I visited a fire-protection contractor that covers tank farms, warehouses and road tunnels, and maintains its own field equipment. It wants its crews away from the fire. It needs a radio-controlled tracked firefighting robot with a steerable water cannon, 60 a year, which its workshop can repair with hand tools.

- **Water:** one 2.5 inch hose with a BS 336 instantaneous coupling; 40 L/s at 8 bar; throw at least 50 m. If the pumper's governor fails, up to 65 L/s arrives. Everything under pressure must bear 16 bar.
- **Fits their stock:** the cannon stands on a DN100 PN16 flange (eight bolts on 180 mm). The nozzle has a 2.5 inch NH thread.
- **Aim:** 300 degrees round. Over the front half circle, from level to 75 degrees up at full flow, without tipping or sliding on level concrete.
- **Driving:** 1.4 m/s, turning on the spot on dry concrete, and up a 1 in 4 vehicle ramp with its load on. It should pull itself free when stuck.
- **Duty:** one hour on a charge, 15 minutes of it driving. A robot without power must be towable for half an hour.
- **Load:** 50 kg of fittings and tools, carried at the front.
- **Transport:** a van with a tail lift. With the nozzle level and ahead, at most 2.5 m long, 1.25 m wide and 1.7 m high; at most 650 kg.
- **Awareness:** the operator needs pictures, air temperature and gas readings from the robot.
- **Surroundings:** hose spray from all sides, and 5 kW/m2 of radiant heat for ten minutes.

The robot should cost us no more than 45,000 US dollars to build. We are a sheet-metal, welding and machining shop. No tool for a single part may cost over 3,000 dollars, and two fitters do the assembly.

---

### What the jet does to a half-tonne machine

At 8 bar water leaves at 40 m/s, so 40 L/s pushes back with 40 × 40 = 1.6 kN. At 10 bar it is 2.0 kN, which is the structural load.

I plan on 500 kg. The nozzle's axis lies 1.14 m up and the wheels' outer edges 0.40 m from the middle:

- Level to the side at 8 bar: 1.6 × 1.14 = 1.8 kNm against 4.9 × 0.40 = 2.0 kNm. Too close.
- Level ahead: 1.8 kNm against 4.9 × 0.66 = 3.2 kNm. Safe.

So the cannon must stay low, and for slopes the mass too. A controller has to watch the side shots.

### Where the mass and the recoil go

| Choice | Option | Result |
|---|---|---|
| Hull | Box wholly above the tracks | The 220 mm battery moves up and lifts the cannon about 230 mm: 1.6 × 1.37 = 2.2 kNm. It tips. |
| | Tub between the tracks only | Battery and drives fill its floor; the 548 mm driver shelf doesn't fit. |
| | **T section** | Heavy items in a 370 mm tub, electronics in a 640 mm hull over the tracks. Once the tub grows to 640 mm for the side shots, the shelf fits between the tracks and a plain box takes over. |
| Cannon | Nozzle beside the pan axis, 155 mm off | 2.0 × 155 = 310 Nm; the pan drive peaks at 200. |
| | Fork with two tilt swivels | Recoil is central, but a second swivel and its seals cost money. |
| | **Coiled waterway, one tilt swivel** | The nozzle's line crosses the pan axis. |
| Hull material | Aluminium | At 400 kg the side limit falls to 1.6 kNm. It tips. |
| | **Mild steel, 4 mm** | Cheap to cut and weld, and its weight helps. |

Deck, covers and basket are aluminium.

### Water from hose to lip

The hose meets a relief valve that opens at 9 bar and dumps 30 L/s at 10. The nozzle then passes 45, so 75 L/s can arrive before the pressure passes 10 bar.

Feed flange, bent pipe and inlet are one stainless weldment; the only pressure joints inside the hull are its two welds. At 16 bar the pipe sees 1.6 × 68 / 8 = 14 MPa. The waterway's bends have radii of only 60 and 100 mm, so it is cast, with a 96 mm passage and 10 mm walls.

A conical baffle leaves about 1,200 mm2 at the barrel's lip: 1,200 mm2 × 40 m/s × 0.83 = 40 L/s. A sleeve slides 25 mm to turn jet into fog.

### Four motions

| Axis | Needs | Gets |
|---|---|---|
| Track, each | 276 Nm, turning on the spot | 9.5 × 30 × 0.92 = 260 Nm, 520 peak |
| Pan | friction and the turret's weight on a slope | 130 Nm, 27 deg/s |
| Tilt | 2.0 × 63.5 = 127 Nm of recoil; about 210 with weight and friction | 250 Nm, 280 peak, 13 deg/s |
| Sleeve | seal friction and water force, to be tested | 750 N |

The track figure takes 610 kg with load: 0.8 × 6.0 kN × 1.0 m / 4 / 0.65 m × 0.15 m. Turning lasts seconds, so the peak rating covers it. At that peak the belt pulls 3.5 kN, and the overhung sprocket puts 3.5 × 134 / 76 = 6 kN on the outer tapered bearing, before the belt's pretension. The reducer carries no weight.

Pan and tilt use the same gear housing, worm and bought bronze wheel. With the nozzle upright the recoil acts 188 mm ahead of the pan axis: 377 Nm. Bearing and guide ring stand 64 mm apart, so the ring takes 5.9 kN, or 14 MPa against its rated 90. The worm's lead angle of 5.1 degrees holds the pan; a brake holds the tilt. Hard stops end both travels.

### Tracks from stock

A stock belt of 51 pitches avoids a mould. Its lugs run between paired wheels, which guide it. Each side has six pairs of road wheels, two pairs of idlers and a high front sprocket, between an 8 mm inner and a 5 mm outer plate.

### Spray, heat and wires

Outside hull seams are welded. Lids close on foam squeezed from 3 to 2 mm, drains open outward only, and a breather admits air when water cools the hull. Two mist heads wet the cannon's foot.

A 51.2 V, 100 Ah battery feeds the drives. Separate converters feed cannon and controls, and separate CAN buses keep a burnt cannon cable from stopping the tracks. Trunk and video cables hang in 1.2 m loops round the plinth; the ends of the pan need 0.95 m. A brake-release battery holds the track brakes open for towing.

### Pieces and processes at 60 a year

| Pieces | Material | Process, and what it asks |
|---|---|---|
| Hull, box, masts | S235 | Laser, brake, saw; bends of 5 mm inside radius in the 4 mm sheet |
| Track plates | S355 | Laser; paint masked under bolts |
| Deck, covers, basket, guard | 5052, 6063 | Laser, brake, sawn or bent tube |
| Axle housings, hubs; shafts, worms | C45; 42CrMo4 | Turned; bearing seats ground on shafts and worms |
| Wheels, sprockets, barrel, sleeve | 6061 | Turned or milled |
| Waterway, gear housings | A356 | Sand cast, faces machined |
| Pedestal, spigot, feed | 304 | Turned, bent, welded |
| Tyres; bumper | NR; EPDM | Compression moulded in simple moulds |

Bought: motors, reducers, belts, worm wheels, bearings, seals, weld elbows, relief valve, electronics, lamps, cameras, instruments, winch and the valve for the pumper.

### Building and mending it

A flap disc breaks every laser-cut edge, since paint pulls thin over a sharp one. The hull is welded, leak tested, machined and coated. Two fitters then add units built on the bench: axles, drives, track frames, battery on its hatch, driver shelf. The deck comes down with feed and pedestal attached and slides aft, so that the inlet passes the rear wall. Swivels, waterway and nozzle follow, then masts, cage and basket. The battery leaves downward with the robot on 200 mm ramps. The basket comes off with two pins.

### Against the brief

| Target | Verdict |
|---|---|
| 40 L/s at 8 bar; 50 m throw | To be tested; the sum takes 8 bar at the lip, so the losses behind it must be worked out and the baffle's gap widened to suit |
| 65 L/s surge | Met: 75 |
| 16 bar | Low stress by sum; the first casting's proof is to be tested |
| Coupling, flange, thread | Met: BS 336 male; eight 18 mm holes on 180 mm; 2.5 inch NH, 77.9 mm across |
| 300 degrees round | Met: 332 between the end switches' signals; behind, the nozzle stays above 35 degrees to clear masts and antennas |
| Level to 75 up, front half, full flow | **Missed to the side:** the controller keeps the jet about 25 degrees up at 8 bar, or level below about 5.5 bar. Met straight ahead. The tub must grow to the hull's 640 mm, which sets the wheels' edges 0.54 m from the middle and the right track under the instrument cage, with a mudguard between. The controller allows the jet two thirds of the weight's moment, at the estimated 560 kg 5.5 × 0.54 × 2/3 = 1.98 kNm, against 1.8 at 8 bar (at 10, with 2.3, it still raises the jet); weighing each side must confirm this, and ballast make up any shortfall |
| No sliding | Needs friction of 0.33 at 8 bar, 0.41 at 10; to be tested |
| 1.4 m/s | Met: 15 × 0.063 m × 100 / 60 s = 1.57 m/s |
| Turning on the spot | Met: 276 Nm of 520 peak |
| 1 in 4 ramp (14 degrees) | Met: the basket clears 15.8, and the climb asks 6.0 kN × 0.24 × 0.15 m / 2 = 108 Nm a track of 260 |
| Pull itself free | To be tested: 9 kN winch against 6 kN of weight. Cameras and horn stand beside the rope's way, since nearer the middle of their beam driving camera and horn would touch a rope that dips more than about 10 degrees; so it can dip about 30, down to the basket's rim |
| One hour | 132 A × 0.25 h for the tracks + 23 A × 1 h for the rest = 56 Ah of 100; to be tested |
| Towing, 30 minutes | The brakes stay open for about 40; the pull that it takes at the lashing eyes is to be tested |
| 50 kg load | To be tested: the basket's floor is welded along its rear edge too, which would otherwise hang free over 660 mm |
| 2.5 × 1.25 × 1.7 m | Met: 2.27 × 1.10 × 1.50, tracks at full tension; the wider tub adds 0.135 on the left, which makes the width about 1.24 |
| 650 kg | Met as drawn: 500 planned; a tally of pieces estimates 560, or 610 with the load aboard. The wider tub and any ballast must fit into the 40 left |
| Pictures, temperature, gas | Met: cameras, heat probe, gas detector |
| Spray, radiant heat | To be tested. Ten minutes bring 3 MJ/m2, which would warm 4 mm steel by 195 degrees if none escaped; what reaches electronics, cables and seals must be worked out first, and shields added where needed |
| Repair with hand tools | **Missed in part:** the units unbolt, but pressed wheels and bearings need a press, and the battery a lifting table. Pressed units are therefore sold as complete spares: wheel pairs on their axles, track axles, both swivels, worms with their bearings, and the barrel. Does the buyer accept the table? |
| Assembly by two fitters | To be tested |
| 45,000 dollars; 3,000 a tool | Not costed: quotes, shop hours and tools must be added up before release. Shared swivels, stock belt, bought elbows and laser-cut steel serve it |

Other trade-offs: kerbs over about 110 mm need a ramp, and the water is shut off at the pumper. The operator must be able to stop a jet that strikes someone, so each robot comes with a slow-closing 16 bar valve for the pumper's outlet, at extra cost; it isn't in the model yet. It has BS 336 couplings, a battery and a receiver of its own, and obeys the robot's remote; its radio reach and closing time are to be tested. Tank farms can hold explosive vapour, for which no electrical piece here is rated: the buyer must say before release whether the robot has to enter it, since a yes changes motors, switches and housings.

The model below still has the 370 mm tub. Next:

1. Ask the buyer about the table and about explosive vapour before the hull is redrawn, since a no to the table changes the battery's way out, and a yes to vapour changes motors, switches and housings; release waits for both answers.
2. Settle the stance and redraw the hull to suit, with the mudguard under the cage and the leads to the track motors; release waits for it.

design.py (build123d, millimetres) builds the pieces and their assembly, and ends with product, the parts list, where each made piece names the folder of its shop programs. Its other words: bodies: what moves as one, the first standing still; joins: how the copies of a body hold; joints: a tree, each at 0 in the pose drawn; stops: copies that meet at the end of a range; couples: gears, screws, belts and cables; cables: drawn only; order: each copy with the way it comes from, and how far; show: about six seconds of the product at work; carries: the load of its use; yearly: how many are made in a year; spec: the ratings, loads, sizes and flows of such a product; drives: what moves each axis; tools: tool points with their payload. Part 1 of 5:

FILE: design.py
"""Tracked firefighting robot with a steerable water monitor. The front is -y, the robot's left is +x."""

from collections import defaultdict
from functools import cache
from math import acos, asin, atan2, copysign, cos, degrees, hypot, pi, radians, sin, tan

from build123d import *


def circle_of(diameter, count, start=0):
    """The places of a bolt circle."""
    return [(diameter / 2 * cos(radians(start + 360 * k / count)), diameter / 2 * sin(radians(start + 360 * k / count))) for k in range(count)]


def pair_of(x, y=0):
    return [(-x, y), (x, y)]


def corners_of(x, y, centre=(0, 0)):
    return [(centre[0] + a, centre[1] + b) for a in (-x, x) for b in (-y, y)]


# ---------------------------------------------------------------- standard sizes
PITCH = {3: 0.5, 4: 0.7, 5: 0.8, 6: 1.0, 8: 1.25, 10: 1.5, 12: 1.75, 16: 2.0, 20: 2.5}  # ISO metric coarse
CLEAR = {3: 3.4, 4: 4.5, 5: 5.5, 6: 6.6, 8: 9, 10: 11, 12: 13.5, 16: 18}
GLAND_D, LARGE_GLAND_D, PANEL_D, FINE, EASY = 16, 25, 22, 1.5, 0.5  # M16 and M25 x 1.5 glands, M22 x 1.5 panel fittings, and their play in a plain hole
PORT_D, PORT_PITCH = 13.16, 1.337  # G1/4
NH_D, NH_PITCH = 77.9, 3.387  # 2.5 inch NH nozzle thread
INLET_D, INLET_PITCH = 75.2, 2.309  # G2 1/2
FLANGE_D, FLANGE_T, FLANGE_BOLTS = 220, 20, circle_of(180, 8, 22.5)  # DN100 PN16
TIGHT, LIGHT_TIGHT, CONE_TIGHT, CUP_TIGHT = 0.01, 0.02, 0.04, 0.05  # interference of bearing seats: on shafts, in aluminium, in tapered cones, round their cups
SLIP, CONE_SLIP, KEYED = 0.02, 0.01, 0.12  # play in a bearing ring that stands still, in the cone that the nut sets, and in a keyed hub
BORE = 65  # waterway
PIPE_D, PIPE_WALL, OUTLET_WALL = 76.1, 4, 5.6
KEY_W, KEY_H, KEY_L, KEY_DEPTH, KEY_OVER = 10, 8, 45, 5, 3.3  # DIN 6885

# ---------------------------------------------------------------- hull
WALL, BEND = 4, 5
HALF, REAR, NOSE, BELLY = 320, 660, -905, 205
TUB, TAIL, SHOULDER_Z = 185, 1025, 550  # the tub runs between the tracks, and the hull above it stands out over them
RIM_Z, RIM_T, SEAL_GAP, RIM_W = 774, 6, 2, 40
FOAM_T = 3  # the covers' gaskets are closed-cell EPDM foam: 0.06 MPa squeezes it by a third, and a cover bows 0.16 at most between its screws
COVER_Z = RIM_Z + RIM_T + SEAL_GAP
DECK_T, COVER_T, LID_T = 8, 3, 4
RING_D, EYE_RING_D = 11, 20  # spacer rings in the gaskets, which the screws clamp
DECK = COVER_Z + DECK_T
HOOD_Y, HOOD_Z = -580, 845
BELLY_LINE = [(NOSE, SHOULDER_Z), (NOSE, 470), (-400, BELLY), (TAIL - 35, BELLY), (TAIL, BELLY + 35), (TAIL, SHOULDER_Z)]  # underside
NOSE_LINE = [(HOOD_Y, RIM_Z), (HOOD_Y, HOOD_Z), (-850, HOOD_Z), (NOSE, 780), (NOSE, SHOULDER_Z)]
SPLIT_Y = -195  # seam between the front cover and the main deck
SCREW_X = HALF - RIM_W / 2
DECK_SCREWS = [(x, y) for x in (-SCREW_X, SCREW_X) for y in (SPLIT_Y + 15, 20, 220, 430, REAR - 20)] + pair_of(100, REAR - 20) + pair_of(100, SPLIT_Y + 15)
COVER_SCREWS = [(x, y) for x in range(-300, 301, 120) for y in (HOOD_Y + 24, SPLIT_Y - 15)] + pair_of(SCREW_X, -440) + pair_of(SCREW_X, -325)
EYE_X, EYE_Y = 265, -615
FRONT_EYES, REAR_EYES = pair_of(EYE_X, EYE_Y), pair_of(SCREW_X - 4, 325)
EYE_PLATE_W, EYE_PLATE_T = 80, 12  # under the hood at each front eye, from its fold and the hull's side
BOX_X, BOX_FRONT, BOX_FLOOR = -455, -80, 605  # side box
LID_SCREWS = [(x, (BOX_FRONT + REAR) / 2 + 119 * k) for x in (BOX_X + 12, -HALF - 12) for k in range(-3, 4)]
CABLE_WAYS = [(-20, 710), (300, 730), (560, 710)]  # y, z of the ways from the hull into the side box
WAY_D = 52
GREEN_LAMP, WHITE_LAMP = (-425, 678), (-350, 692)  # x, z
LAMP_TAB_Y, LAMP_TAB_W, LAMP_TAB_H = -200, 60, 100  # the white lamp stands on the hull's side, ahead of the side box
PLATE_AT, PLATE_W, PLATE_H, PLATE_T = (-416, 691), 70, 150, 2  # the lamp panel on the side box
PLATE_SCREWS = [(PLATE_AT[0] + x, PLATE_AT[1] + z) for x, z in pair_of(27, 65) + pair_of(27, 22) + pair_of(27, -65) + pair_of(9, -65)]
ANTENNAS = [(-360, 505), (-470, 575), (-505, 630)]  # one for control, two for video
LID_EAR_X, LID_EAR_Y = -527, 548
ANTENNA_D, ANTENNA_L = 12, 250
ANTENNA_GLAND, CAGE_GLAND = (600, 725), (357, 655)  # y, z in the side box's wall
INLET_Z, INLET_HOLE_D, INLET_BOLTS = 636, 96, circle_of(126, 4, 45)  # rear wall
STOP_AT, TOW_AT, ISOLATOR_AT, SOCKET_AT = (-220, 710), (130, 710), (220, 720), (220, 610)  # x, z on the rear wall
BREATHER_AT, BREATHER_D = (-130, 735), 32  # on the rear wall: it lets air in when water cools the hot hull
BEAM_Y, BEAM_LOW, BEAM_TOP = -1005, 692, 776  # the beam that carries the headlamps
BEAM_LINE = [(NOSE, BEAM_TOP), (BEAM_Y, BEAM_TOP), (BEAM_Y, BEAM_LOW), (NOSE, BEAM_LOW)]
HEADLAMPS, HEADLAMP_W, HEADLAMP_H, HEADLAMP_SCREWS = pair_of(114, (BEAM_LOW + BEAM_TOP) / 2), 104, 44, pair_of(63)
WINCH_Y, WINCH_X, WINCH_BOLT_Y, BED_T = -720, 116, 54, 10
WINCH_BOLTS = corners_of(WINCH_X, WINCH_BOLT_Y)
FAIRLEAD_Y = -98  # from the winch's middle
FAIRLEAD_BOLTS = pair_of(WINCH_X, FAIRLEAD_Y)
HOOD_SEATS = LIGHT_BAR_AT, FRONT_CAMERA_AT = pair_of(268, -790)
BEAM_FITTINGS = {"Horn": (-260, -955), "Driving camera": (-155, -955), "Thermal camera": (140, -955)}  # clear of the winch's rope, which leaves within 86 of the middle
BEAM_EYES, NOSE_GLAND = pair_of(225, HEADLAMPS[0][1]), (0, HEADLAMPS[0][1])  # x, z
CAMERA_SCREWS = pair_of(38)
HOOD_GLANDS = [*pair_of(205, -615), (-170, -615)]
DRAIN_D, BELLY_DRAINS, BOX_DRAIN = 16, [(0, -330), (0, 250)], (-388, -52)  # non-return drains; one more lies in the battery hatch

# ---------------------------------------------------------------- inside the hull
FLOOR = BELLY + WALL
RAIL_T, TRAY_T, STRAP_T, PAD_GAP = 10, 3, 3, 4
BATTERY_W, BATTERY_L, BATTERY_H, BATTERY_Y = 270, 500, 220, 645
BATTERY_POLES = pair_of(90, -215)
HATCH_X, HATCH_Y, HATCH_LAP, HATCH_Z = 150, 305, 28, BELLY - SEAL_GAP
# The screws along the hatch's sides stand off centre, so that it fits one way round only.
HATCH_SCREWS = [place for y in range(-260, 241, 125) for place in pair_of(HATCH_X + HATCH_LAP / 2, y)] + [(x, y) for x in (-120, 0, 120) for y in (-HATCH_Y - HATCH_LAP / 2, HATCH_Y + HATCH_LAP / 2)]
# The battery is charged in place. To renew it, stand the robot on 200 mm ramps, pull the plug under the front cover, raise a scissor table under the hatch
# and take out the screws. The table, 90 high when closed, rolls the pack out with 62 to spare under the belly.
BATTERY_Z = HATCH_Z + RAIL_T + TRAY_T
BULKHEAD_Y, BULKHEAD_T, BULKHEAD_TOP = 300, 6, 405  # it ties the two track frames together
STRAP_XS, STRAP_END, STRAP_SCREWS = (-50, 50), 298, [(0, -282), (0, 282)]
LEDGE_Z, LEDGE_T, SHELF_T, SHELF_Y = SHOULDER_Z + WALL, 8, 6, -382
SHELF_Z = LEDGE_Z + LEDGE_T + SHELF_T
SHELF_SCREWS = corners_of(258, 125, (0, SHELF_Y))
# Bought units with a foot at each end: width, length, height.
UNITS = {"Motor driver": (150, 150, 55), "Contactor": (64, 70, 75), "Main fuse": (44, 70, 40), "Converter 24 V": (96, 70, 45), "Converter 12 V": (70, 70, 35),
         "Control converter": (76, 50, 40), "Battery socket": (36, 70, 35), "Inclinometer": (44, 56, 24),
         "Bus bar": (104, 70, 35), "Safety relay": (86, 100, 60), "Network switch": (76, 110, 30), "Control radio": (76, 110, 40), "Video radio": (80, 170, 100)}
FOOT, FOOT_T = 7, 3
SHELF_UNITS = [*[("Motor driver", x, SHELF_Y - 55) for x in (-110, 110)], ("Inclinometer", 0, SHELF_Y - 95),
               *[(name, x, SHELF_Y + 95) for name, x in (("Converter 24 V", -185), ("Converter 12 V", -85), ("Bus bar", 5), ("Contactor", 95), ("Main fuse", 155), ("Battery socket", 229))]]
BATTERY_PLUG_Y, BATTERY_PLUG_H = -11, 45
RELEASE_W, RELEASE_L, RELEASE_H, RELEASE_AT, RELEASE_SCREWS = 120, 100, 50, (-620, 685), corners_of(50, 40)  # the brake release hangs inside the left side, ahead of the shelf
BOX_MID = (BOX_X - HALF) / 2
BOX_UNITS = [("Safety relay", BOX_MID, 185), ("Network switch", BOX_MID, 325), ("Control radio", BOX_MID, 470), ("Control converter", BOX_MID, 588)]
BOARD_W, BOARD_L, BOARD_T, BOARD_Y, SPACER_H, PLUG_H = 84, 140, 1.6, 40, 10, 8.6
BOARD_HOLES = corners_of(BOARD_W / 2 - 5, BOARD_L / 2 - 5) + pair_of(24, 1)
PLUG_ROWS = {-35: ("supply", "drives", "headlamps", "valve", "pressure"), 35: ("signals", "mast lamps", "radio", "sleeve", "safety")}
BOARD_PLUGS = {name: (x, 24 * (k - 2)) for x, names in PLUG_ROWS.items() for k, name in enumerate(names)}

# ---------------------------------------------------------------- running gear: places are y and z, and lengths run outward from the tub's side
AXLE_AT, TRACK_MID = (-185, 315), 140
BELT_W, BELT_T, CLEAT_H, LUG_H, LUG_W, LINKS, TEETH = 230, 12, 14, 20, 40, 51, 15
SPROCKET_R, SPROCKET_W, SPROCKET_BOSS = 144.5, 40, 56
SPOKES, SPOKE_W, SPOKE_RING, TOOTH_HOLES, TOOTH_HOLE_D = 6, 12, (62, 113), circle_of(257, TEETH, 90 + 180 / TEETH), 20
IDLER_R, ROLLER_R, TYRE_T, WHEEL_W, WHEEL_GAP, WEB = 80, 65, 8, 55, 46, 18
ROLLERS = [(-245 + 200 * k, ROLLER_R + BELT_T + CLEAT_H) for k in range(6)]
TOP_IDLER, REAR_IDLER = (200, 409), (944, 125)
WHEELS = {**{f"road wheel {k + 1}": place for k, place in enumerate(ROLLERS)}, "top idler": TOP_IDLER, "rear idler": REAR_IDLER}
BELT_PATH = [(*AXLE_AT, SPROCKET_R), (*ROLLERS[0], ROLLER_R), (*ROLLERS[-1], ROLLER_R), (*REAR_IDLER, IDLER_R), (*TOP_IDLER, IDLER_R)]
TIES = [(440, 305), (22, 215), (590, 225)]
STAY_ENDS, STAY_W, STAY_T = [TOP_IDLER, TIES[0]], 44, 8  # the stay stiffens the outer plate behind the top idler
INNER_T, OUTER_T, INNER_PLATE, OUTER_PLATE, SLOT_TRAVEL = 8, 5, 36, 230, 20
PLATE_R, PLATE_END_R, PLATE_FOOT_R, SIGHT_HOLES, SIGHT_HOLE_D = 100, 32, 22, circle_of(132, 6, 30), 48
PLATE_WINDOWS = [[(-190, 135), (0, 135), (0, 300), (-55, 300), (-80, 205), (-190, 180)], [(45, 135), (255, 135), (255, 325), (150, 365), (45, 345)],
                 [(345, 135), (565, 135), (565, 205), (420, 268), (345, 300)], [(615, 135), (725, 135), (725, 195), (615, 195)]]
TUBE_HALF, TUBE_D, PIN_D, AXLE_THREAD = WHEEL_GAP / 2 + WHEEL_W, 52, 16, 30
AXLE_END, SHOULDER_FACE_D, CAP_BORE = OUTER_PLATE - 5, 30, 20.05
RUN_OUT_D, RUN_OUT_DEPTH = 10.5, 5  # room for the thread's run-out under the head of a DIN 6921 bolt
WHEEL_CLIP_Z, WHEEL_CLIP_T, WHEEL_CLIP_ROOT_D, WHEEL_CLIP_GROOVE = WHEEL_GAP / 2 + WEB, 2, 49, 2.15  # DIN 471 52 x 2: it holds a wheel against the thrust of the belt's lugs
TENSION_T, TENSION_RISE, TENSION_REACH = 20, 12, 200  # the screw stands high enough over its plate for a spanner
TENSION_LUG_AT, TENSION_LUG_W, TENSION_LUG_ENDS, TENSION_LUG_SCREWS = (775, REAR_IDLER[1]), 26, (-15, 87), [(0, 25), (0, 70)]
TENSION_BLOCK_L = 36
POSTS, POST_D, POST_SPIGOT_D, POST_DEPTH = [(BULKHEAD_Y, 240), (BULKHEAD_Y, 370), (670, 240)], 40, 30, 26  # with the axle housing they carry the track frame
PILOT_D, PILOT_L, AXLE_FLANGE_T, AXLE_BOLTS = 146, 16, 14, circle_of(174, 6)
TOOLING_HOLES = circle_of(190, 2, 90)
LEAD_IN, LEAD_IN_D = 2, 148.4  # 30 degrees, for the housing's O-ring
HOUSING_D, HOUSING_END, FRAME_SEAT_D, FRAME_SCREWS = 100, 107, 150, circle_of(126, 6, 30)
SHAFT_D, SHAFT_OD, SHAFT_W, SHAFT_SEATS = 40, 80, 19.75, (-4, 72)  # 30208
STUB_D, SEAT_D, SEAT_Z, STUB_KEY_Z, SEAT_KEY_Z = 32, 36, 110, -44, 134.5
STUB_END, KEY_ANGLES = -70, (0, 180)  # two keys in each seat: 103 MPa on their flanks at the rated torque
CONE_OVERHANG = 2  # the inner cone stands so far over its seat, which is the nut's travel
STEP_D, STEP_TIGHT, STEP_Z = 50, 0.03, SHAFT_SEATS[1] + SHAFT_W  # the shaft's step behind the outer cone carries the seal's sleeve
SHAFT_SEAL_D, SHAFT_SEAL_OD, SHAFT_SEAL_Z = 55, 85, STEP_Z + 3
RECESS_D, RECESS_ZS = 86, (22, 66)  # grease room between the cups
SPROCKET_BOLTS, CLAMP_PLATE_T = circle_of(104, 6, 30), 5
REDUCER_SCREWS, REDUCER_SEAT_Z, REDUCER_SEAT_D = circle_of(126, 6), 22, 14
REDUCER_W, REDUCER_R, TRACK_RATIO = 130, 80, 30
REDUCER_MID = -PILOT_L - REDUCER_W / 2
MOTOR_FACE, MOTOR_END, BRAKE_END, ENCODER_END, MOTOR_SCREWS = 125, 345, 385, 408, circle_of(150, 4, 45)  # aft of the axle
MOTOR_TERMINAL, BRAKE_TERMINAL = (300, 82), (365, 66)  # aft of the axle and above it

# ---------------------------------------------------------------- monitor
PAN, TILT = 30, 25
PLINTH_W, PLINTH_L, PLINTH_WALL, PLINTH_T, PLINTH_Z = 340, 280, 6, 12, 880
JETS, SENSOR_GLAND, VALVE_GLAND = pair_of(148, 40), (-117, 117), (66, 121)
TRUNK_D, VIDEO_D = 14, 9  # the trunk holds 2 x 4 mm2 for the motors, a screened CAN pair and 2 x 0.75 mm2 for the actuator
TRUNK_GLAND, LOOP_GLAND = pair_of(28, 200)  # on the deck behind the plinth, for the trunk and the video cable
FEED_R, FEED_SOCKET, SOCKET_D, RAISED_D = 152, 16, 77, 140  # the weld sockets take stock pipe at its largest
FEED_SPIGOT_D, FEED_SPIGOT_L, FEED_RING_Z = 80, 15, 8  # it seals in the pedestal's bore, above the plinth
PAN_Z, TILT_X, TILT_Y, TILT_RISE = 1066, -155, -125, 136  # the tilt swivel stands to the right of the pan axis and ahead of it
TILT_Z = PAN_Z + TILT_RISE
LOOP_D, LOOP_BORE, LOOP_RADII, NECK, LOOP_KNEE, LOOP_AFT, LOOP_OUT = 116, 96, [60, 100, 60], 18, 94, (-173, 97, PAN_Z + 118), -262  # the waterway climbs aft, and coils forward to the tilt swivel
# Both swivels: z runs from the waterway's flange out through the gear housing, and the worm lies along x. Insides
SWIVEL_R, SWIVEL_L, SWIVEL_COVER_T, CAVITY_D, SWIVEL_SCREWS = 74, 52, 14, 117, corners_of(61.5, 25)
RACE_D, RACE_OD, RACE_W = 80, 100, 15  # 3816
RACE_Z = SWIVEL_L - RACE_W
NOSE_D, NOSE_RING_ZS, SHOULDER_D, SHOULDER_END = 76, (-12, -1.8), 88, 68  # a water seal and a grease seal
NOSE_PLAY, NOSE_GUIDE_Z, NOSE_GUIDE_W, NOSE_GUIDE_ROOT_D = 0.4, -22, 5.6, 71  # a guide ring to ISO 10766 shares the jet's moment with the bearing, and keeps the nose off its bush
NOSE_GUIDE_PLAY = 0.1  # the ring's wall is made 0.02 to 0.08 under its size
BUSH_D, BUSH_L, BUSH_RING_Z, BUSH_COLLAR_D, BUSH_COLLAR_T = 84, 25, -12.5, 120, 3
PAN_NECK = BUSH_L + 1  # the passage widens above the pan's bush, so that it drains
BUSH_BORE_L, BUSH_LEAD_IN = PAN_NECK + 1, 1.5  # the seat runs out into the passage
WEEP_D, WEEP_Z, WEEP_ANGLE = 3, -6.9, 225  # what passes the water seal runs out here, and not into the gears
DOME_R, DOME_FOOT, DOME_ARC, DOME_THREAD = 75, 10, [(68, 31), (30, 54)], 17  # the dome behind each of the waterway's faces: radius and height along its arc
HOUSING_R, WORM_BOSS_D, GREASE_ANGLE = 75, 56, 130  # the gear housing is fullest at the worm's axis
SEAT_X, SEAT_Y, SEAT_BOSS_D, SEAT_END, BRACKET_SCREWS = 75, 42, 36, 56, [(42, 13), (42, 31)]  # the boss on the gear housing that takes the junction box's bracket; across, along the swivel
# The wheels are throated, so that they meet the worm along a line. At the relief valve's 10 bar, recoil, weight and friction ask 210 N m of the tilt wheel:
# 360 MPa on the flanks, and 410 at the drive's peak, where aluminium bronze bears 660.
MODULE, WHEEL_TEETH, WHEEL_FACE, WHEEL_OD, WORM_D, BACKLASH = 2.5, 44, 22, 116, 28, 0.1  # the worm's sizes are those of GB/T 10085
WORM_LEAD = round(pi * MODULE, 3)
GAP_R, GAP_SLANT = 19, 5.6
WORM_Y, WORM_Z, WORM_HALF, WORM_SEAT, WORM_THREAD, WORM_TURNS = -(MODULE * WHEEL_TEETH + WORM_D) / 2, 22, 72, 58, 26, 8
TAIL_D, TAIL_END, OVERRIDE_AF, OVERRIDE_L, ENCODER_L = 12, 128, 10, 12, 26  # the worm's tail passes through the encoder and ends in a hexagon, to turn it by hand
ENCODER_HUB_D, SET_SCREW_Z = 20, ENCODER_L + 5
JOURNAL_D, JOURNAL_OD, JOURNAL_W, END_BORE = 15, 35, 11, 30  # 7202 BE
WHEEL_Z = WORM_Z - WHEEL_FACE / 2
TANG_W, TANG_L = 5, 7
END_SCREWS, CAP_T = corners_of(16, 16), 8  # on each end of the worm housing: across, along the swivel
GEARMOTOR_SCREWS, MOTOR_PLATE_T, GEARHEAD_W, GEARHEAD_L, MOTOR_L = circle_of(94, 4, 45), 10, 82, 60, 265
MOTOR_SOCKETS, MOTOR_SOCKET_R = {"supply": (0, 242, 16), "encoder": (-8, 221, 12), 0: (9, 216, 8), 1: (9, 227, 8)}, 55  # across, along, diameter; 0 and 1 take the end switches
POST_X, POST_SEAT, POST_BOSS_D, POST_THREAD, POST_EYE, POST_H = 22, 80, 26, 14, 38, 90
# The junction box rides behind the waterway; x runs across the turret and y aft. Its bracket holds the cable loops' clamp beyond the plinth's corners.
JUNCTION_W, JUNCTION_L, JUNCTION_H, JUNCTION_LID, JUNCTION_AT, JUNCTION_SCREWS = 125, 80, 45, 12, (46, 136), corners_of(55, 32)
GLAND_RISE, TRUNK_ENTRY, PAN_ENTRY, TILT_ENTRY, ACTUATOR_ENTRY = 23, 18, -30, 14, -14  # along the box's rear wall, and along its right one
BRACKET_T, BRACKET_TOP, BRACKET_LOW, BRACKET_END = 6, PAN_Z + 19, PAN_Z - 45, 252
CABLE_CLAMP_X, CABLE_CLAMP_Z, CABLE_CLAMP_W, CABLE_CLAMP_PITCH, CABLE_CLAMP_T = 50, PAN_Z - 28, 52, 28, 24
SWITCH_ANGLES, SWITCH_Z, SWITCH_GAP = (80, 100), SWIVEL_L + SWIVEL_COVER_T / 2, 0.5
TILT_RANGE = (-30 - TILT, 90 - TILT)
# At each end of the tilt, and at 170 degrees of pan either way, a dimple stands under a switch, which signals from 4 degrees before.
# Then the hard stops meet. Pan: a pin in the pedestal meets a pin in the bearing cover, which bears 195 MPa at the drive's peak.
STOP_PIN_D, STOP_PIN_L, STOP_PIN_Z, STOP_PIN_DEPTH, STOP_PIN_ANGLE = 8, 30, 75, 14, 90
LIMIT_PIN_D, LIMIT_PIN_L, LIMIT_R = 10, 26, 59
PINS_MEET = degrees(asin((STOP_PIN_D + LIMIT_PIN_D) / 2 / LIMIT_R))
PAN_STOPS = (PINS_MEET - 180 - PAN, 180 - PINS_MEET - PAN)
# Tilt: a dog cut on the spigot meets the ends of a ledge cut on the cover, 10 x 12 on each face. The drive's peak with recoil and weight,
# 450 N m, presses them with 66 MPa; the lowered nozzle stops 50 above the deck. Raising the nozzle turns the spigot toward smaller angles.
DOG_Z, DOG_FOOT_R, DOG_R, DOG_ROOT_R, STOP_LEDGE_R, STOP_LEDGE_H, STOP_LEDGE_ANGLES = 71, 45, 62, 6.5, 52, 17, (30, 150)
DOG_ANGLES = (STOP_LEDGE_ANGLES[1] + TILT_RANGE[1], STOP_LEDGE_ANGLES[0] + 360 + TILT_RANGE[0])
NECK_D, HUB_FOOT_D, PORT_Z, PORT_ANGLES = 105, 118, 144, (-45, 45)  # the ports lie 22 above the flange, between its bolts
VALVE_H, VALVE_W, VALVE_OUTLET_Z, VALVE_OUTLET_R, VALVE_L = 26, 30, 40, 17, 92  # the mist valve sweeps a radius of 18 as it is screwed in
ELBOW_R, KINK = 63.5, 45  # weld elbows to DIN 2605, type 2: one of 90 degrees turns the water forward and down, one of 45 into the nozzle
OUTLET_COLLAR_END, OUTLET_START, DROP = 84, -TILT_X - ELBOW_R, ELBOW_R
# Nozzle: z runs along the jet from the tilt axis, y up. Insides
NIPPLE_Z, NIPPLE_SHOULDER, NIPPLE_END, LIP_Z, BAFFLE_Z = 2 * ELBOW_R * sin(radians(KINK)), 165, 190, 408, 400
GASKET_D, GASKET_T, GASKET_SQUEEZE, GASKET_ROOM = 81, 5, 1, 6  # the gasket of a 2.5 inch NH coupling; the barrel seats on it, 2 short of the nipple's shoulder
BARREL_Z, SPIDER_Z = NIPPLE_SHOULDER + 2, NIPPLE_END + GASKET_T - GASKET_SQUEEZE
SPIDER_D, SPIDER_BORE, SPIDER_T, SPIDER_HUB_D, SPIDER_TIGHT, VANES, VANE_T = 66, 60, 20, 20, 0.1, 4, 4
COLLAR_D, COLLAR_END, BARREL_D, BARREL_RING_Z, STROKE = 100, 230, 90, 387, 25
GUIDE_ZS, GUIDE_W, GUIDE_ROOT_D = (259, 394), 9.7, 85  # the sleeve slides on two PTFE rings
SLEEVE_Z, SLEEVE_D, WAIST_Z, WAIST_D, BELL_Z, BELL_D, TIP_Z = COLLAR_END + STROKE, 130, 350, 104, 398, 150, 465
BEAD_Z, BEAD_W, BEAD_D, BUMPER_D = 425, 14, 146, 178
FOG_TEETH, FOG_SLOT, FOG_DEPTH, MOUTH_D, FOG_ANGLE = 24, 8, 8, 128, 55  # drawn back, the sleeve lets the baffle's sheet out as a cone of 110 degrees
CLAMP_Z, CLAMP_T, CLAMP_SCREW_Y, CLAMP_EAR, CLAMP_SLIT = 210, 15, -70, 20, 5
ROD_Y, PISTON_Z, ROD_LUG_T, ROD_LUG_SCREWS = 88, 330, 6, pair_of(17, 67)
ACTUATOR_SCREWS = pair_of(11, ROD_Y)
CAMERA_Y, CAMERA_Z = 150, 240

# ---------------------------------------------------------------- basket, masts, guard and instrument cage
RIM_D, BASKET_LOW, BASKET_HIGH, BASKET_T = 22, 276, 664, 2
BASKET_REAR, BASKET_FRONT, BASKET_HALF, BASKET_FLAT, BASKET_SHOULDER = -975, -1192, 420, 187, -1110
BASKET_PLAN = [(-BASKET_HALF, BASKET_REAR), (-BASKET_HALF, BASKET_SHOULDER), (-BASKET_FLAT, BASKET_FRONT), (BASKET_FLAT, BASKET_FRONT), (BASKET_HALF, BASKET_SHOULDER), (BASKET_HALF, BASKET_REAR)]
BASKET_RADII = [50, 60, 100, 100, 60, 50]
BASKET_RETURN, RIB_X, RIB_W, RIB_T, RIB_WALL, TIE_X = 330, 116, 25, 10, 1.5, 150
HOOK_X, HOOK_T, LUG_X, LUG_T, PEG_Y, PEG_Z, PEG_D, LOCK_Z, PIN_GRIP = 146, 6, 155, 10, -936, 615, 12, 515, 20
MASTS, MAST_D, MAST_WALL, MAST_TOP, LAMP_Z, FOOT_SCREWS = pair_of(195, 600), 25, 2.5, 1380, 1450, circle_of(58, 3, -90)
MAST_FOOT_T, MAST_CAP_T, MAST_SHELF_Z, MAST_SHELF_T, BEACON_Z = 8, 8, 1245, 4, 1135
MAST_HOLE_D, MAST_HOLES = 10, (MAST_TOP - 45, MAST_SHELF_Z - 40)
MAST_CABLE_D, MAST_CABLES = 3.5, circle_of(5.6, 3, -90)  # lamp, camera and beacon, in the gland under each mast
MAST_CAMERA, MAST_CAMERA_SCREWS, MAST_CAMERA_H, BEACON_AT = (-72, 14), pair_of(24), 20, (-42, 0)
GUARD_Y, GUARD_X, GUARD_TOP, GUARD_T, GUARD_SCREWS = 400, (-300, -75), 932, 3, [(x, 385) for x in (-255, -177.5, -100)]
GUARD_EAR, GUARD_STEP_X, GUARD_STEP_Z = 45, -220, (860, 842)
VENT_X, VENT_PITCH, VENT_RISE, VENT_L, VENT_W = -311, 57, 14, 20, 3.5
VENTS = [(VENT_X + VENT_PITCH * column, GUARD_TOP - 4 - VENT_RISE * row) for column, rows in enumerate((range(1, 3), range(1, 9), range(6, 9))) for row in rows]
VIDEO_AT, VIDEO_GLAND, COAX_GLAND = (-168, 462), (-30, 490), (-30, 440)
# The instrument cage: x runs forward from its axis, y up and z outward from the side box.
REEL_AT, REEL_D, REEL_T, REEL_FLANGE_T, REEL_W, SPINDLE_D, KNOB_THREAD, REEL_SCREWS = (270, 705), 330, 3, 10, 165, 50, 24, circle_of(84, 4, 45)
CAGE_HOOD_R, CAGE_HOOD_T, CAGE_HOOD_ANGLES, CAGE_HOOD_LIP = 161, 2, (78, 238), 22
CAGE_PANEL_X, CAGE_PANEL_T, CAGE_PANEL_HALF, LEAD_HOLE_D = 60, 5, 140, 12
# Each instrument: its middle on the panel (outward, up), its body's width and height, and its probe's diameter, foot and tip above that middle.
INSTRUMENT_DEPTH = 64
INSTRUMENTS = {"Gas detector": ((116, -91), 90, 72, 30, 60, 183), "Heat probe": ((54, -20), 76, 60, 32, 30, 168)}


# ================================================================ features
def eased(points, size):
    """A closed profile with its outside corners chamfered."""
    if sum(a[0] * b[1] - b[0] * a[1] for a, b in zip(points, points[1:] + points[:1])) < 0:
        points = points[::-1]
    out = []
    for before, corner, after in zip(points[-1:] + points, points, points[1:] + points[:1]):
        a, b = Vector(*before) - Vector(*corner), Vector(*after) - Vector(*corner)
        square = abs(a.normalized().dot(b.normalized())) < 0.01 and a.cross(b).Z < 0
        if size and square and corner[0] > 0 and min(a.length, b.length) > 2 * size + 0.3:
            out += [tuple(Vector(*corner) + v.normalized() * size)[:2] for v in (a, b)]
        else:
            out.append(corner)
    return out


def stepped(start, steps):
    """Radius and z at the corners of steps, each (diameter, end) or, for a cone, (diameter, end diameter, end)."""
    points = []
    for *diameters, end in steps:
        for point in ((diameters[0] / 2, start), (diameters[-1] / 2, end)):
            if point not in points[-1:]:
                points.append(point)
        start = end
    return points


def turned(start, outside, inside=(), chamfer=0.5, mode=Mode.ADD):
    """Revolves a stepped profile about z."""
    inner = stepped(start, inside or [(0, outside[-1][-1])])
    with BuildSketch(Plane.XZ) as profile:
        Polygon(*eased(stepped(start, outside) + inner[::-1], chamfer), align=None)
    revolve(profile.sketch, Axis.Z, mode=mode)


def groove(inner, outer, start, end):
    turned(start, [(outer, end)], [(inner, end)], 0, Mode.SUBTRACT)


def block(x0, x1, y0, y1, z0, z1, radius=0, mode=Mode.ADD):
    with BuildSketch(Plane.XY.offset(z0)) as plan:
        with Locations(((x0 + x1) / 2, (y0 + y1) / 2)):
            RectangleRounded(x1 - x0, y1 - y0, radius) if radius else Rectangle(x1 - x0, y1 - y0)
    extrude(plan.sketch, z1 - z0, mode=mode)


def square_tube(width, height, wall, length):
    """Its corners are rounded 0.5 inside."""
    block(-width / 2, width / 2, -height / 2, height / 2, 0, length, wall + 0.5)
    block(wall - width / 2, width / 2 - wall, wall - height / 2, height / 2 - wall, 0, length, 0.5, Mode.SUBTRACT)


def rounds(places, diameter, start, end, plane=Plane.XY, mode=Mode.ADD):
    with BuildSketch(plane.offset(start)) as plan:
        with Locations(*places):
            Circle(diameter / 2)
    extrude(plan.sketch, end - start, mode=mode)


def holes(places, diameter, start, end, plane=Plane.XY):
    rounds(places, diameter, start, end, plane, Mode.SUBTRACT)


def drilled(places, diameter, face, depth, plane=Plane.XY):
    """Blind holes from that face, which end in the drill's point. A negative depth goes down the plane's normal."""
    holes(places, diameter, face, face + depth, plane)
    with Locations(*[plane * Pos(x, y, face + depth) * Rot(180 * (depth < 0), 0, 0) for x, y in places]):
        Cone(diameter / 2, 0, 0.3 * diameter, align=(Align.CENTER, Align.CENTER, Align.MIN), mode=Mode.SUBTRACT)


def tapped(places, size, face, depth, plane=Plane.XY):
    """Blind tapped holes, with the tap drill running on two pitches."""
    holes(places, size, face, face + depth, plane)
    drilled(places, size - PITCH[size], face, depth + copysign(2 * PITCH[size], depth), plane)


def hexagon(flats, start, end, mode=Mode.ADD):
    with BuildSketch(Plane.XY.offset(start)) as plan:
        RegularPolygon(flats / 2, 6, major_radius=False)
    extrude(plan.sketch, end - start, mode=mode)


def keyseat(shaft, middle, width=KEY_W, length=KEY_L, depth=KEY_DEPTH, angle=0):
    """A closed keyway in a shaft, at that angle from +x."""
    with BuildSketch(Plane.YZ.rotated((0, 0, angle)).offset(shaft / 2 - depth)) as slot:
        with Locations((0, middle)):
            SlotOverall(length, width, rotation=90)
    extrude(slot.sketch, depth + 1, mode=Mode.SUBTRACT)


def outline(points, radii):
    """A polygon with rounded corners."""
    radii = radii if isinstance(radii, list) else [radii] * len(points)
    with BuildSketch() as shape:
        Polygon(*points, align=None)
        for point, radius in zip(points, radii):
            if radius:
                fillet(shape.vertices().sort_by_distance((*point, 0))[0], radius)
    return shape.sketch


def sector(inner, outer, start, end, root=0):
    """Part of a ring, anticlockwise from one angle to the other. root rounds its two inner corners."""
    with BuildSketch(mode=Mode.PRIVATE) as shape:
        with BuildLine():
            near, far = (CenterArc((0, 0), radius, start, end - start) for radius in (inner, outer))
            Line(near @ 0, far @ 0)
            Line(near @ 1, far @ 1)
        make_face()
        if root:
            fillet(shape.vertices().sort_by_distance((0, 0, 0))[:2], root)
    return shape.sketch


def beside(points, distance):
    """The line that runs that far to the left of an open line."""
    ways = [(Vector(*b) - Vector(*a)).normalized() for a, b in zip(points, points[1:])]
    lefts = [Vector(-w.Y, w.X) for w in ways]
    return [tuple(Vector(*p) + (a + b) * (distance / (1 + a.dot(b))))[:2] for p, a, b in zip(points, lefts[:1] + lefts, lefts + lefts[-1:])]


def folded(points, thickness, radius):
    """The section of a bent sheet, which lies to the left of the line. radius is the inside radius, or one for each bend."""
    radii = radius if isinstance(radius, list) else [radius] * (len(points) - 2)
    left = [(Vector(*b) - Vector(*a)).cross(Vector(*c) - Vector(*b)).Z > 0 for a, b, c in zip(points, points[1:], points[2:])]
    near = [0, *[r + thickness * turn for r, turn in zip(radii, left)], 0]
    far = [0, *[r + thickness * (not turn) for r, turn in zip(radii, left)], 0]
    return outline(points + beside(points, thickness)[::-1], near + far[::-1])


def spans(circles):
    """For a band round circles (x, y, r), listed anticlockwise: the outward direction of the straight that leaves each."""
    return [atan2(b[1] - a[1], b[0] - a[0]) - acos((a[2] - b[2]) / hypot(b[0] - a[0], b[1] - a[1])) for a, b in zip(circles, circles[1:] + circles[:1])]


def wrapped(circles, grow=0):
    """The outline of a taut band round circles."""
    ways = spans(circles)
    on = lambda c, angle: (c[0] + (c[2] + grow) * cos(angle), c[1] + (c[2] + grow) * sin(angle))
    with BuildSketch() as shape:
        with BuildLine():
            for c, following, come, go in zip(circles, circles[1:] + circles[:1], ways[-1:] + ways, ways):
                ThreePointArc(on(c, come), on(c, come + (go - come) % (2 * pi) / 2), on(c, go))
                Line(on(c, go), on(following, go))
        make_face()
    return shape.sketch


def along_band(circles, count, first):
    """Evenly spaced places on that band, y outward, from that angle on the first circle."""
    ways, runs = spans(circles), []
    for c, following, come, go in zip(circles, circles[1:] + circles[:1], ways[-1:] + ways, ways):
        runs.append((c, come, c[2] * ((go - come) % (2 * pi)), True))
        runs.append((c, go, (hypot(following[0] - c[0], following[1] - c[1]) ** 2 - (c[2] - following[2]) ** 2) ** 0.5, False))
    total, places = sum(run[2] for run in runs), []
    for k in range(count):
        s = (circles[0][2] * ((radians(first) - ways[-1]) % (2 * pi)) + k * total / count) % total
        for (x, y, r), angle, length, curved in runs:
            if s <= length:
                angle, s = (angle + s / r, 0) if curved else (angle, s)
                places.append(Pos(x + r * cos(angle) - s * sin(angle), y + r * sin(angle) + s * cos(angle)) * Rot(0, 0, degrees(angle) - 90))
                break
            s -= length
    return places


def route(points, radii):
    """The centre line of a bent tube through corner points, as straights and arcs."""
    points, edges = [Vector(*p) for p in points], []
    here = points[0]
    for before, corner, after, radius in zip(points, points[1:], points[2:], radii):
        a, b = (corner - before).normalized(), (after - corner).normalized()
        reach = radius * tan(radians(a.get_angle(b)) / 2)
        if (corner - a * reach - here).length > 1e-6:
            edges.append(Edge.make_line(here, corner - a * reach))
        here = corner + b * reach
        edges.append(Edge.make_tangent_arc(corner - a * reach, a, here))
    if (points[-1] - here).length > 1e-6:
        edges.append(Edge.make_line(here, points[-1]))
    return Wire(edges)


def piped(points, radii, outside, inside, mode=Mode.ADD):
    start, heading = Vector(*points[0]), Vector(*points[1]) - Vector(*points[0])
    with BuildSketch(Plane(start, z_dir=heading)) as section:
        Circle(outside / 2)
        if inside:
            Circle(inside / 2, mode=Mode.SUBTRACT)
    sweep(section.sketch, route(points, radii), mode=mode)


def feet_of(name, x=0, y=0):
    reach = UNITS[name][1] / 2 + FOOT
    return [(x, y - reach), (x, y + reach)]


def moved_to(places, x, y):
    return [(x + a, y + b) for a, b in places]


ACROSS = Plane((0, 0, 0), x_dir=(1, 0, 0), z_dir=(0, -1, 0))  # x and z as seen from the front; its normal is -y


# ================================================================ hull
def hull_side(places, diameter):
    with BuildPart() as part:
        corners = [(REAR, SHOULDER_Z), (REAR, RIM_Z), *NOSE_LINE]
        extrude(outline(corners, [BEND + WALL if z > RIM_Z else 0 for y, z in corners]), WALL)
        holes(places, diameter, 0, WALL)
    return part.part


@cache
def make_right_hull_side():
    return hull_side(CABLE_WAYS, WAY_D)


@cache
def make_left_hull_side():
    return hull_side(moved_to(RELEASE_SCREWS, *RELEASE_AT), CLEAR[4])


@cache
def make_tub_side():
    with BuildPart() as part:
        extrude(outline(BELLY_LINE, [BEND + WALL if z < SHOULDER_Z else 0 for y, z in BELLY_LINE]), WALL)
        holes([AXLE_AT], PILOT_D + 5, 0, WALL)
        holes(moved_to(AXLE_BOLTS, *AXLE_AT), CLEAR[12], 0, WALL)
        holes(POSTS, POST_SPIGOT_D + EASY, 0, WALL)
    return part.part


@cache
def make_belly():
    with BuildPart() as part:
        extrude(Plane.YZ * folded(BELLY_LINE, WALL, BEND), TUB - WALL, both=True)
        block(-HATCH_X, HATCH_X, BATTERY_Y - HATCH_Y, BATTERY_Y + HATCH_Y, BELLY, FLOOR, 8, Mode.SUBTRACT)
        holes(moved_to(HATCH_SCREWS, 0, BATTERY_Y), CLEAR[6], BELLY, FLOOR)
        holes(BELLY_DRAINS, DRAIN_D, BELLY, FLOOR)
    return part.part


@cache
def make_shoulder():  # it roofs a track, from the tub's side to the hull's
    with BuildPart() as part:
        block(0, HALF - TUB, NOSE + WALL, REAR - WALL, 0, WALL)
    return part.part


@cache
def make_tail_deck():
    with BuildPart() as part:
        block(-TUB, TUB, REAR, TAIL, 0, WALL)
    return part.part


@cache
def make_rear_wall():
    with BuildPart() as part:
        block(WALL - HALF, HALF - WALL, SHOULDER_Z, RIM_Z, 0, WALL)
        holes([(0, INLET_Z)], INLET_HOLE_D, 0, WALL)
        holes(moved_to(INLET_BOLTS, 0, INLET_Z), CLEAR[8], 0, WALL)
        holes([STOP_AT, TOW_AT, ISOLATOR_AT, SOCKET_AT], PANEL_D + EASY, 0, WALL)
        holes([BREATHER_AT], BREATHER_D + EASY, 0, WALL)
    return part.part


@cache
def make_bulkhead():
    with BuildPart() as part:
        block(WALL - TUB, TUB - WALL, FLOOR, BULKHEAD_TOP, 0, BULKHEAD_T)
        for x, y in pair_of(72):
            block(x - 55, x + 55, FLOOR + 50, BULKHEAD_TOP - 55, 0, BULKHEAD_T, 20, Mode.SUBTRACT)
    return part.part


@cache
def make_nose():
    with BuildPart() as part:
        extrude(Plane.YZ * folded(NOSE_LINE, WALL, BEND), HALF - WALL, both=True)
        hood = (HOOD_Z - WALL, HOOD_Z)
        holes(FRONT_EYES, CLEAR[12], *hood)
        holes(HOOD_GLANDS, GLAND_D + EASY, *hood)
        holes([place for x, y in HOOD_SEATS for place in moved_to(CAMERA_SCREWS, x, y)], 4, *hood)
        holes([*HEADLAMPS, NOSE_GLAND], GLAND_D + EASY, -NOSE - WALL, -NOSE, ACROSS)  # for glands
    return part.part


@cache
def make_eye_doubler():
    with BuildPart() as part:
        side, fold = HALF - WALL - EYE_X, HOOD_Y - WALL - BEND - 1 - EYE_Y
        block(side - EYE_PLATE_W, side, -fold, fold, 0, EYE_PLATE_T, 4)
        holes([(0, 0)], 12, 0, EYE_PLATE_T)
    return part.part


def deck_frame(thickness, front):
    """The frame round the three hatches."""
    extrude(outline([(HALF, front), (HALF, REAR), (BOX_X, REAR), (BOX_X, BOX_FRONT), (-HALF, BOX_FRONT), (-HALF, front)], 0), thickness)
    for y0, y1 in ((HOOD_Y + RIM_W + 4, SPLIT_Y - 30), (SPLIT_Y + 30, REAR - RIM_W)):
        block(RIM_W - HALF, HALF - RIM_W, y0, y1, 0, thickness, 10, Mode.SUBTRACT)
    block(BOX_X + 22, -HALF - 22, BOX_FRONT + 26, REAR - 26, 0, thickness, 5, Mode.SUBTRACT)


@cache
def make_rim():
    with BuildPart() as part:
        deck_frame(RIM_T, HOOD_Y)
        holes(REAR_EYES, CLEAR[12], 0, RIM_T)
        holes(DECK_SCREWS + COVER_SCREWS + LID_SCREWS, 6, 0, RIM_T)
    return part.part

@cache
def make_deck_gasket():
    with BuildPart() as part:
        deck_frame(FOAM_T, HOOD_Y + 6)
        holes(REAR_EYES, EYE_RING_D + 0.2, 0, FOAM_T)
        holes(DECK_SCREWS + COVER_SCREWS + LID_SCREWS, RING_D + 0.2, 0, FOAM_T)
    return part.part


@cache
def make_axle_doubler():
    with BuildPart() as part:
        thickness = PILOT_L - WALL
        rounds([(0, 0)], 208, 0, thickness)
        turned(0, [(PILOT_D + 0.1, thickness - LEAD_IN), (PILOT_D + 0.1, LEAD_IN_D, thickness)], chamfer=0, mode=Mode.SUBTRACT)
        holes(AXLE_BOLTS, 12, 0, thickness)
        holes(TOOLING_HOLES, 6.6, 0, thickness)
    return part.part


@cache
def make_inlet_seat():
    with BuildPart() as part:
        rounds([(0, 0)], 156, 0, BED_T)
        holes([(0, 0)], INLET_HOLE_D, 0, BED_T)
        holes(INLET_BOLTS, 8, 0, BED_T)
    return part.part


@cache
def make_side_box():
    with BuildPart() as part:
        section = folded([(BOX_X, RIM_Z), (BOX_X, BOX_FLOOR), (-HALF, BOX_FLOOR)], WALL, BEND)
        extrude(ACROSS.offset(WALL - REAR) * section, REAR - BOX_FRONT - 2 * WALL)
        holes(moved_to(REEL_SCREWS, *REEL_AT), CLEAR[8], BOX_X, BOX_X + WALL, Plane.YZ)
        holes([ANTENNA_GLAND, CAGE_GLAND], GLAND_D + EASY, BOX_X, BOX_X + WALL, Plane.YZ)
        holes(moved_to(BOARD_HOLES, BOX_MID, BOARD_Y), 3, BOX_FLOOR, BOX_FLOOR + WALL)
        holes([place for unit in BOX_UNITS for place in feet_of(*unit)], 4, BOX_FLOOR, BOX_FLOOR + WALL)
        holes([BOX_DRAIN], DRAIN_D, BOX_FLOOR, BOX_FLOOR + WALL)
    return part.part


def box_end(front):
    with BuildPart() as part:
        extrude(outline([(BOX_X, RIM_Z), (BOX_X, BOX_FLOOR), (-HALF, BOX_FLOOR), (-HALF, RIM_Z)], [0, BEND + WALL, 0, 0]), WALL)
        if front:
            holes([GREEN_LAMP], PANEL_D + EASY, 0, WALL)
            holes([WHITE_LAMP], GLAND_D + EASY, 0, WALL)  # for the white lamp's lead
            holes(PLATE_SCREWS, 4, 0, WALL)
    return part.part


@cache
def make_box_front():
    return box_end(True)


@cache
def make_box_back():
    return box_end(False)


@cache
def make_lamp_panel():
    with BuildPart() as part:
        x, z = PLATE_AT
        block(x - PLATE_W / 2, x + PLATE_W / 2, z - PLATE_H / 2, z + PLATE_H / 2, 0, PLATE_T, 5)
        holes([GREEN_LAMP], 38, 0, PLATE_T)
        holes(PLATE_SCREWS, CLEAR[4], 0, PLATE_T)
    return part.part


@cache
def make_lamp_tab():
    with BuildPart() as part:
        low, high = WHITE_LAMP[1] - LAMP_TAB_H / 2, WHITE_LAMP[1] + LAMP_TAB_H / 2
        extrude(outline([(-HALF, low), (-HALF, high), (-HALF - LAMP_TAB_W, high), (-HALF - LAMP_TAB_W, low)], [0, 0, 12, 12]), WALL)
        holes([WHITE_LAMP], PANEL_D + EASY, 0, WALL)
    return part.part


def hatch_blank(thickness, hole, window):
    block(-HATCH_X - HATCH_LAP, HATCH_X + HATCH_LAP, -HATCH_Y - HATCH_LAP, HATCH_Y + HATCH_LAP, 0, thickness, 20)
    holes(HATCH_SCREWS, hole, 0, thickness)
    if window:
        block(-HATCH_X, HATCH_X, -HATCH_Y, HATCH_Y, 0, thickness, 8, Mode.SUBTRACT)


@cache
def make_hatch_frame():
    with BuildPart() as part:
        hatch_blank(RIM_T, 6, True)
    return part.part


@cache
def make_hatch_gasket():
    with BuildPart() as part:
        hatch_blank(FOAM_T, RING_D + 0.2, True)
    return part.part


@cache
def make_battery_hatch():
    with BuildPart() as part:
        hatch_blank(WALL, CLEAR[6], False)
        holes([(0, 0)], DRAIN_D, 0, WALL)
    return part.part


@cache
def make_battery_rail():
    with BuildPart() as part:
        block(-20, 20, -STRAP_END, STRAP_END, 0, RAIL_T, 5)
        holes(STRAP_SCREWS, 8, 0, RAIL_T)
    return part.part


@cache
def make_battery_tray():
    with BuildPart() as part:
        side = BATTERY_W / 2 + 5 + TRAY_T
        extrude(ACROSS * folded([(-side, 45), (-side, 0), (side, 0), (side, 45)], TRAY_T, 4), BATTERY_L / 2 - 10, both=True)
        block(-22, 22, -180, 180, 0, TRAY_T, 15, Mode.SUBTRACT)
    return part.part


@cache
def make_battery_strap():
    with BuildPart() as part:
        end, top = BATTERY_L / 2 + 4, TRAY_T + BATTERY_H + PAD_GAP
        extrude(Plane.YZ * folded([(-STRAP_END, 0), (-end, 0), (-end, top), (end, top), (end, 0), (STRAP_END, 0)], STRAP_T, 4), 20, both=True)
        holes(STRAP_SCREWS, CLEAR[8], 0, STRAP_T)
    return part.part


@cache
def make_shelf_ledge():
    with BuildPart() as part:
        block(240, 276, -145, 145, 0, LEDGE_T, 3)
        holes([(x, y - SHELF_Y) for x, y in SHELF_SCREWS if x > 0], 6, 0, LEDGE_T)
    return part.part


@cache
def make_driver_shelf():  # it spreads the drivers' heat into the hull
    with BuildPart() as part:
        block(-274, 274, SHELF_Y - 150, SHELF_Y + 150, 0, SHELF_T, 12)
        holes(SHELF_SCREWS, CLEAR[6], 0, SHELF_T)
        holes([place for unit in SHELF_UNITS for place in feet_of(*unit)], 4, 0, SHELF_T)
    return part.part


@cache
def make_winch_bed():  # one under each end of the winch and its fairlead
    with BuildPart() as part:
        block(-25, 25, -115, 115, 0, BED_T, 12)
        holes([(0, FAIRLEAD_Y), (0, -WINCH_BOLT_Y), (0, WINCH_BOLT_Y)], 8, 0, BED_T)
    return part.part


@cache
def make_lamp_beam():
    with BuildPart() as part:
        extrude(Plane.YZ * folded([*BEAM_LINE[:-1], (BEAM_Y + 35, BEAM_LOW)], WALL, BEND), HALF - WALL, both=True)  # open below, so that it drains
        with BuildSketch(ACROSS.offset(-BEAM_Y)):
            with Locations(*HEADLAMPS):
                RectangleRounded(HEADLAMP_W + 1, HEADLAMP_H + 1, 10)
                with Locations(*HEADLAMP_SCREWS):
                    Circle(2)
        extrude(amount=-WALL, mode=Mode.SUBTRACT)
        holes(BEAM_EYES, CLEAR[12], -BEAM_Y - WALL, -BEAM_Y, ACROSS)
        holes(list(BEAM_FITTINGS.values()), GLAND_D + EASY, BEAM_TOP - WALL, BEAM_TOP)
    return part.part


@cache
def make_beam_end():
    with BuildPart() as part:
        extrude(outline(BEAM_LINE, [0, BEND + WALL, BEND + WALL, 0]), WALL)
    return part.part


@cache
def make_basket_lug():
    with BuildPart() as part:
        front = PEG_Y - 22
        extrude(outline([(NOSE, LOCK_Z - 25), (NOSE, PEG_Z + 30), (front, PEG_Z + 30), (front, LOCK_Z - 25)], [0, 0, 12, 12]), LUG_T)
        holes([(PEG_Y, PEG_Z)], PEG_D + 0.2, 0, LUG_T)
        holes([(PEG_Y, LOCK_Z)], PEG_D + 1.3, 0, LUG_T)
    return part.part


# ================================================================ deck
@cache
def make_main_deck():
    with BuildPart() as part:
        block(-HALF, HALF, SPLIT_Y + 1, REAR, 0, DECK_T, 6)
        block(-PLINTH_W / 2 + 16, PLINTH_W / 2 - 16, -PLINTH_L / 2 + 16, PLINTH_L / 2 - 16, 0, DECK_T, 15, Mode.SUBTRACT)
        holes(DECK_SCREWS, CLEAR[6], 0, DECK_T)
        holes(REAR_EYES, CLEAR[12], 0, DECK_T)
        holes([place for x, y in MASTS for place in moved_to(FOOT_SCREWS, x, y)] + GUARD_SCREWS, 6, 0, DECK_T)
        holes([(VIDEO_AT[0] + y, VIDEO_AT[1]) for x, y in feet_of("Video radio")], 4, 0, DECK_T)
        holes([VIDEO_GLAND, COAX_GLAND, *MASTS, LOOP_GLAND], GLAND_D, 0, DECK_T)
        holes([TRUNK_GLAND], LARGE_GLAND_D, 0, DECK_T)
    return part.part


@cache
def make_plinth_wall():
    with BuildPart() as part:
        x, y = PLINTH_W / 2, PLINTH_L / 2
        extrude(folded([(-x, 0), (-x, -y), (x, -y), (x, 0)], PLINTH_WALL, 12), PLINTH_Z - PLINTH_T - DECK)
    return part.part


@cache
def make_plinth_top():  # it ends on the middle of the walls, so that the weld fills the corner and no ledge catches the cable loops
    with BuildPart() as part:
        x, y = (PLINTH_W - PLINTH_WALL) / 2, (PLINTH_L - PLINTH_WALL) / 2
        block(-x, x, -y, y, 0, PLINTH_T, 15)
        holes([(0, 0)], RAISED_D + 1, 0, PLINTH_T)
        holes(FLANGE_BOLTS, CLEAR[16], 0, PLINTH_T)
        holes([SENSOR_GLAND, VALVE_GLAND], GLAND_D, 0, PLINTH_T)
        holes(JETS, 10, 0, PLINTH_T)
    return part.part


@cache
def make_front_cover():
    with BuildPart() as part:
        block(-HALF, HALF, HOOD_Y + 6, SPLIT_Y - 1, 0, COVER_T, 6)
        holes(COVER_SCREWS, CLEAR[6], 0, COVER_T)
    return part.part


@cache
def make_box_lid():
    with BuildPart() as part:
        extrude(outline([(BOX_X, BOX_FRONT), (-HALF - 2, BOX_FRONT), (-HALF - 2, REAR), (LID_EAR_X, REAR), (LID_EAR_X, LID_EAR_Y + 55), (BOX_X - 25, LID_EAR_Y), (BOX_X, LID_EAR_Y)], 6), LID_T)
        holes(LID_SCREWS, CLEAR[6], 0, LID_T)
        holes(ANTENNAS, ANTENNA_D + EASY, 0, LID_T)
    return part.part


@cache
def make_radio_guard():
    with BuildPart() as part:
        (left, right), tip = GUARD_X, GUARD_X[0] - GUARD_EAR
        section = folded([(GUARD_Y + 120, GUARD_TOP), (GUARD_Y, GUARD_TOP), (GUARD_Y, DECK + GUARD_T), (GUARD_Y - 28, DECK + GUARD_T)], GUARD_T, 4)
        extrude(Plane.YZ.offset(tip) * section, right - tip)
        with BuildSketch(ACROSS.offset(30 - GUARD_Y)):
            Polygon((tip, DECK), (left, DECK), (left, GUARD_TOP - 56), (tip, GUARD_TOP - 38), align=None)
            Polygon((GUARD_STEP_X, GUARD_STEP_Z[0]), (right, GUARD_STEP_Z[1]), (right, GUARD_TOP), (GUARD_STEP_X, GUARD_TOP), align=None)
        extrude(amount=-150, mode=Mode.SUBTRACT)
        with BuildSketch(ACROSS.offset(-GUARD_Y)):
            with Locations(*VENTS):
                SlotOverall(VENT_L, VENT_W)
            with Locations((left + 12, DECK + 52)):
                SlotOverall(30, 6, rotation=90)
        extrude(amount=-GUARD_T, mode=Mode.SUBTRACT)
        holes(GUARD_SCREWS, CLEAR[6], DECK, DECK + GUARD_T)
    return part.part


@cache
def make_mast():
    with BuildPart() as part:
        turned(0, [(MAST_D, MAST_TOP - DECK - MAST_FOOT_T)], [(MAST_D - 2 * MAST_WALL, MAST_TOP - DECK - MAST_FOOT_T)], 0)
        holes([(0, z - DECK - MAST_FOOT_T) for z in MAST_HOLES], MAST_HOLE_D, -MAST_D, 0, ACROSS)
    return part.part


@cache
def make_mast_foot():
    with BuildPart() as part:
        rounds([(0, 0)], 80, 0, MAST_FOOT_T)
        holes([(0, 0)], 16, 0, MAST_FOOT_T)
        block(-4, 4, 0, 41, 0, MAST_FOOT_T, mode=Mode.SUBTRACT)  # the mast drains onto the deck
        holes(FOOT_SCREWS, CLEAR[6], 0, MAST_FOOT_T)
    return part.part


@cache
def make_mast_cap():
    with BuildPart() as part:
        turned(-12, [(MAST_D - 2 * MAST_WALL - 0.3, 0), (32, MAST_CAP_T)], [(10, MAST_CAP_T)])
    return part.part


@cache
def make_mast_shelf():
    with BuildPart() as part:
        x, y = MAST_CAMERA
        extrude(outline([(24, -20), (24, y + 22), (x - 40, y + 22), (x - 40, y - 22), (-24, -20)], 10), MAST_SHELF_T)
        holes([(0, 0)], MAST_D + 0.3, 0, MAST_SHELF_T)
        holes(moved_to(MAST_CAMERA_SCREWS, x, y), 4, 0, MAST_SHELF_T)
    return part.part


@cache
def make_beacon_tab():
    with BuildPart() as part:
        extrude(wrapped([(0, 0, 20), (*BEACON_AT, 18)]), MAST_SHELF_T)
        holes([(0, 0)], MAST_D + 0.3, 0, MAST_SHELF_T)
        holes([BEACON_AT], ANTENNA_D + EASY, 0, MAST_SHELF_T)
    return part.part


# ================================================================ instrument cage
def reel_disc():
    rounds([(0, 0)], REEL_D, 0, REEL_T)
    holes(circle_of(200, 6, 30), 56, 0, REEL_T)


@cache
def make_inner_carrier_disc():
    with BuildPart() as part:
        reel_disc()
        holes(REEL_SCREWS, CLEAR[8], 0, REEL_T)
    return part.part


@cache
def make_outer_carrier_disc():
    with BuildPart() as part:
        reel_disc()
        holes([(0, 0)], CLEAR[12], 0, REEL_T)
    return part.part


@cache
def make_carrier_flange():
    with BuildPart() as part:
        rounds([(0, 0)], 110, 0, REEL_FLANGE_T)
        holes(REEL_SCREWS, CLEAR[8], 0, REEL_FLANGE_T)
        holes([(0, 0)], 40.3, 0, REEL_FLANGE_T)
    return part.part


@cache
def make_carrier_spindle():
    with BuildPart() as part:
        turned(REEL_T + 1, [(40, REEL_T + REEL_FLANGE_T), (SPINDLE_D, REEL_W)])
        tapped([(0, 0)], 12, REEL_W, -KNOB_THREAD)
    return part.part
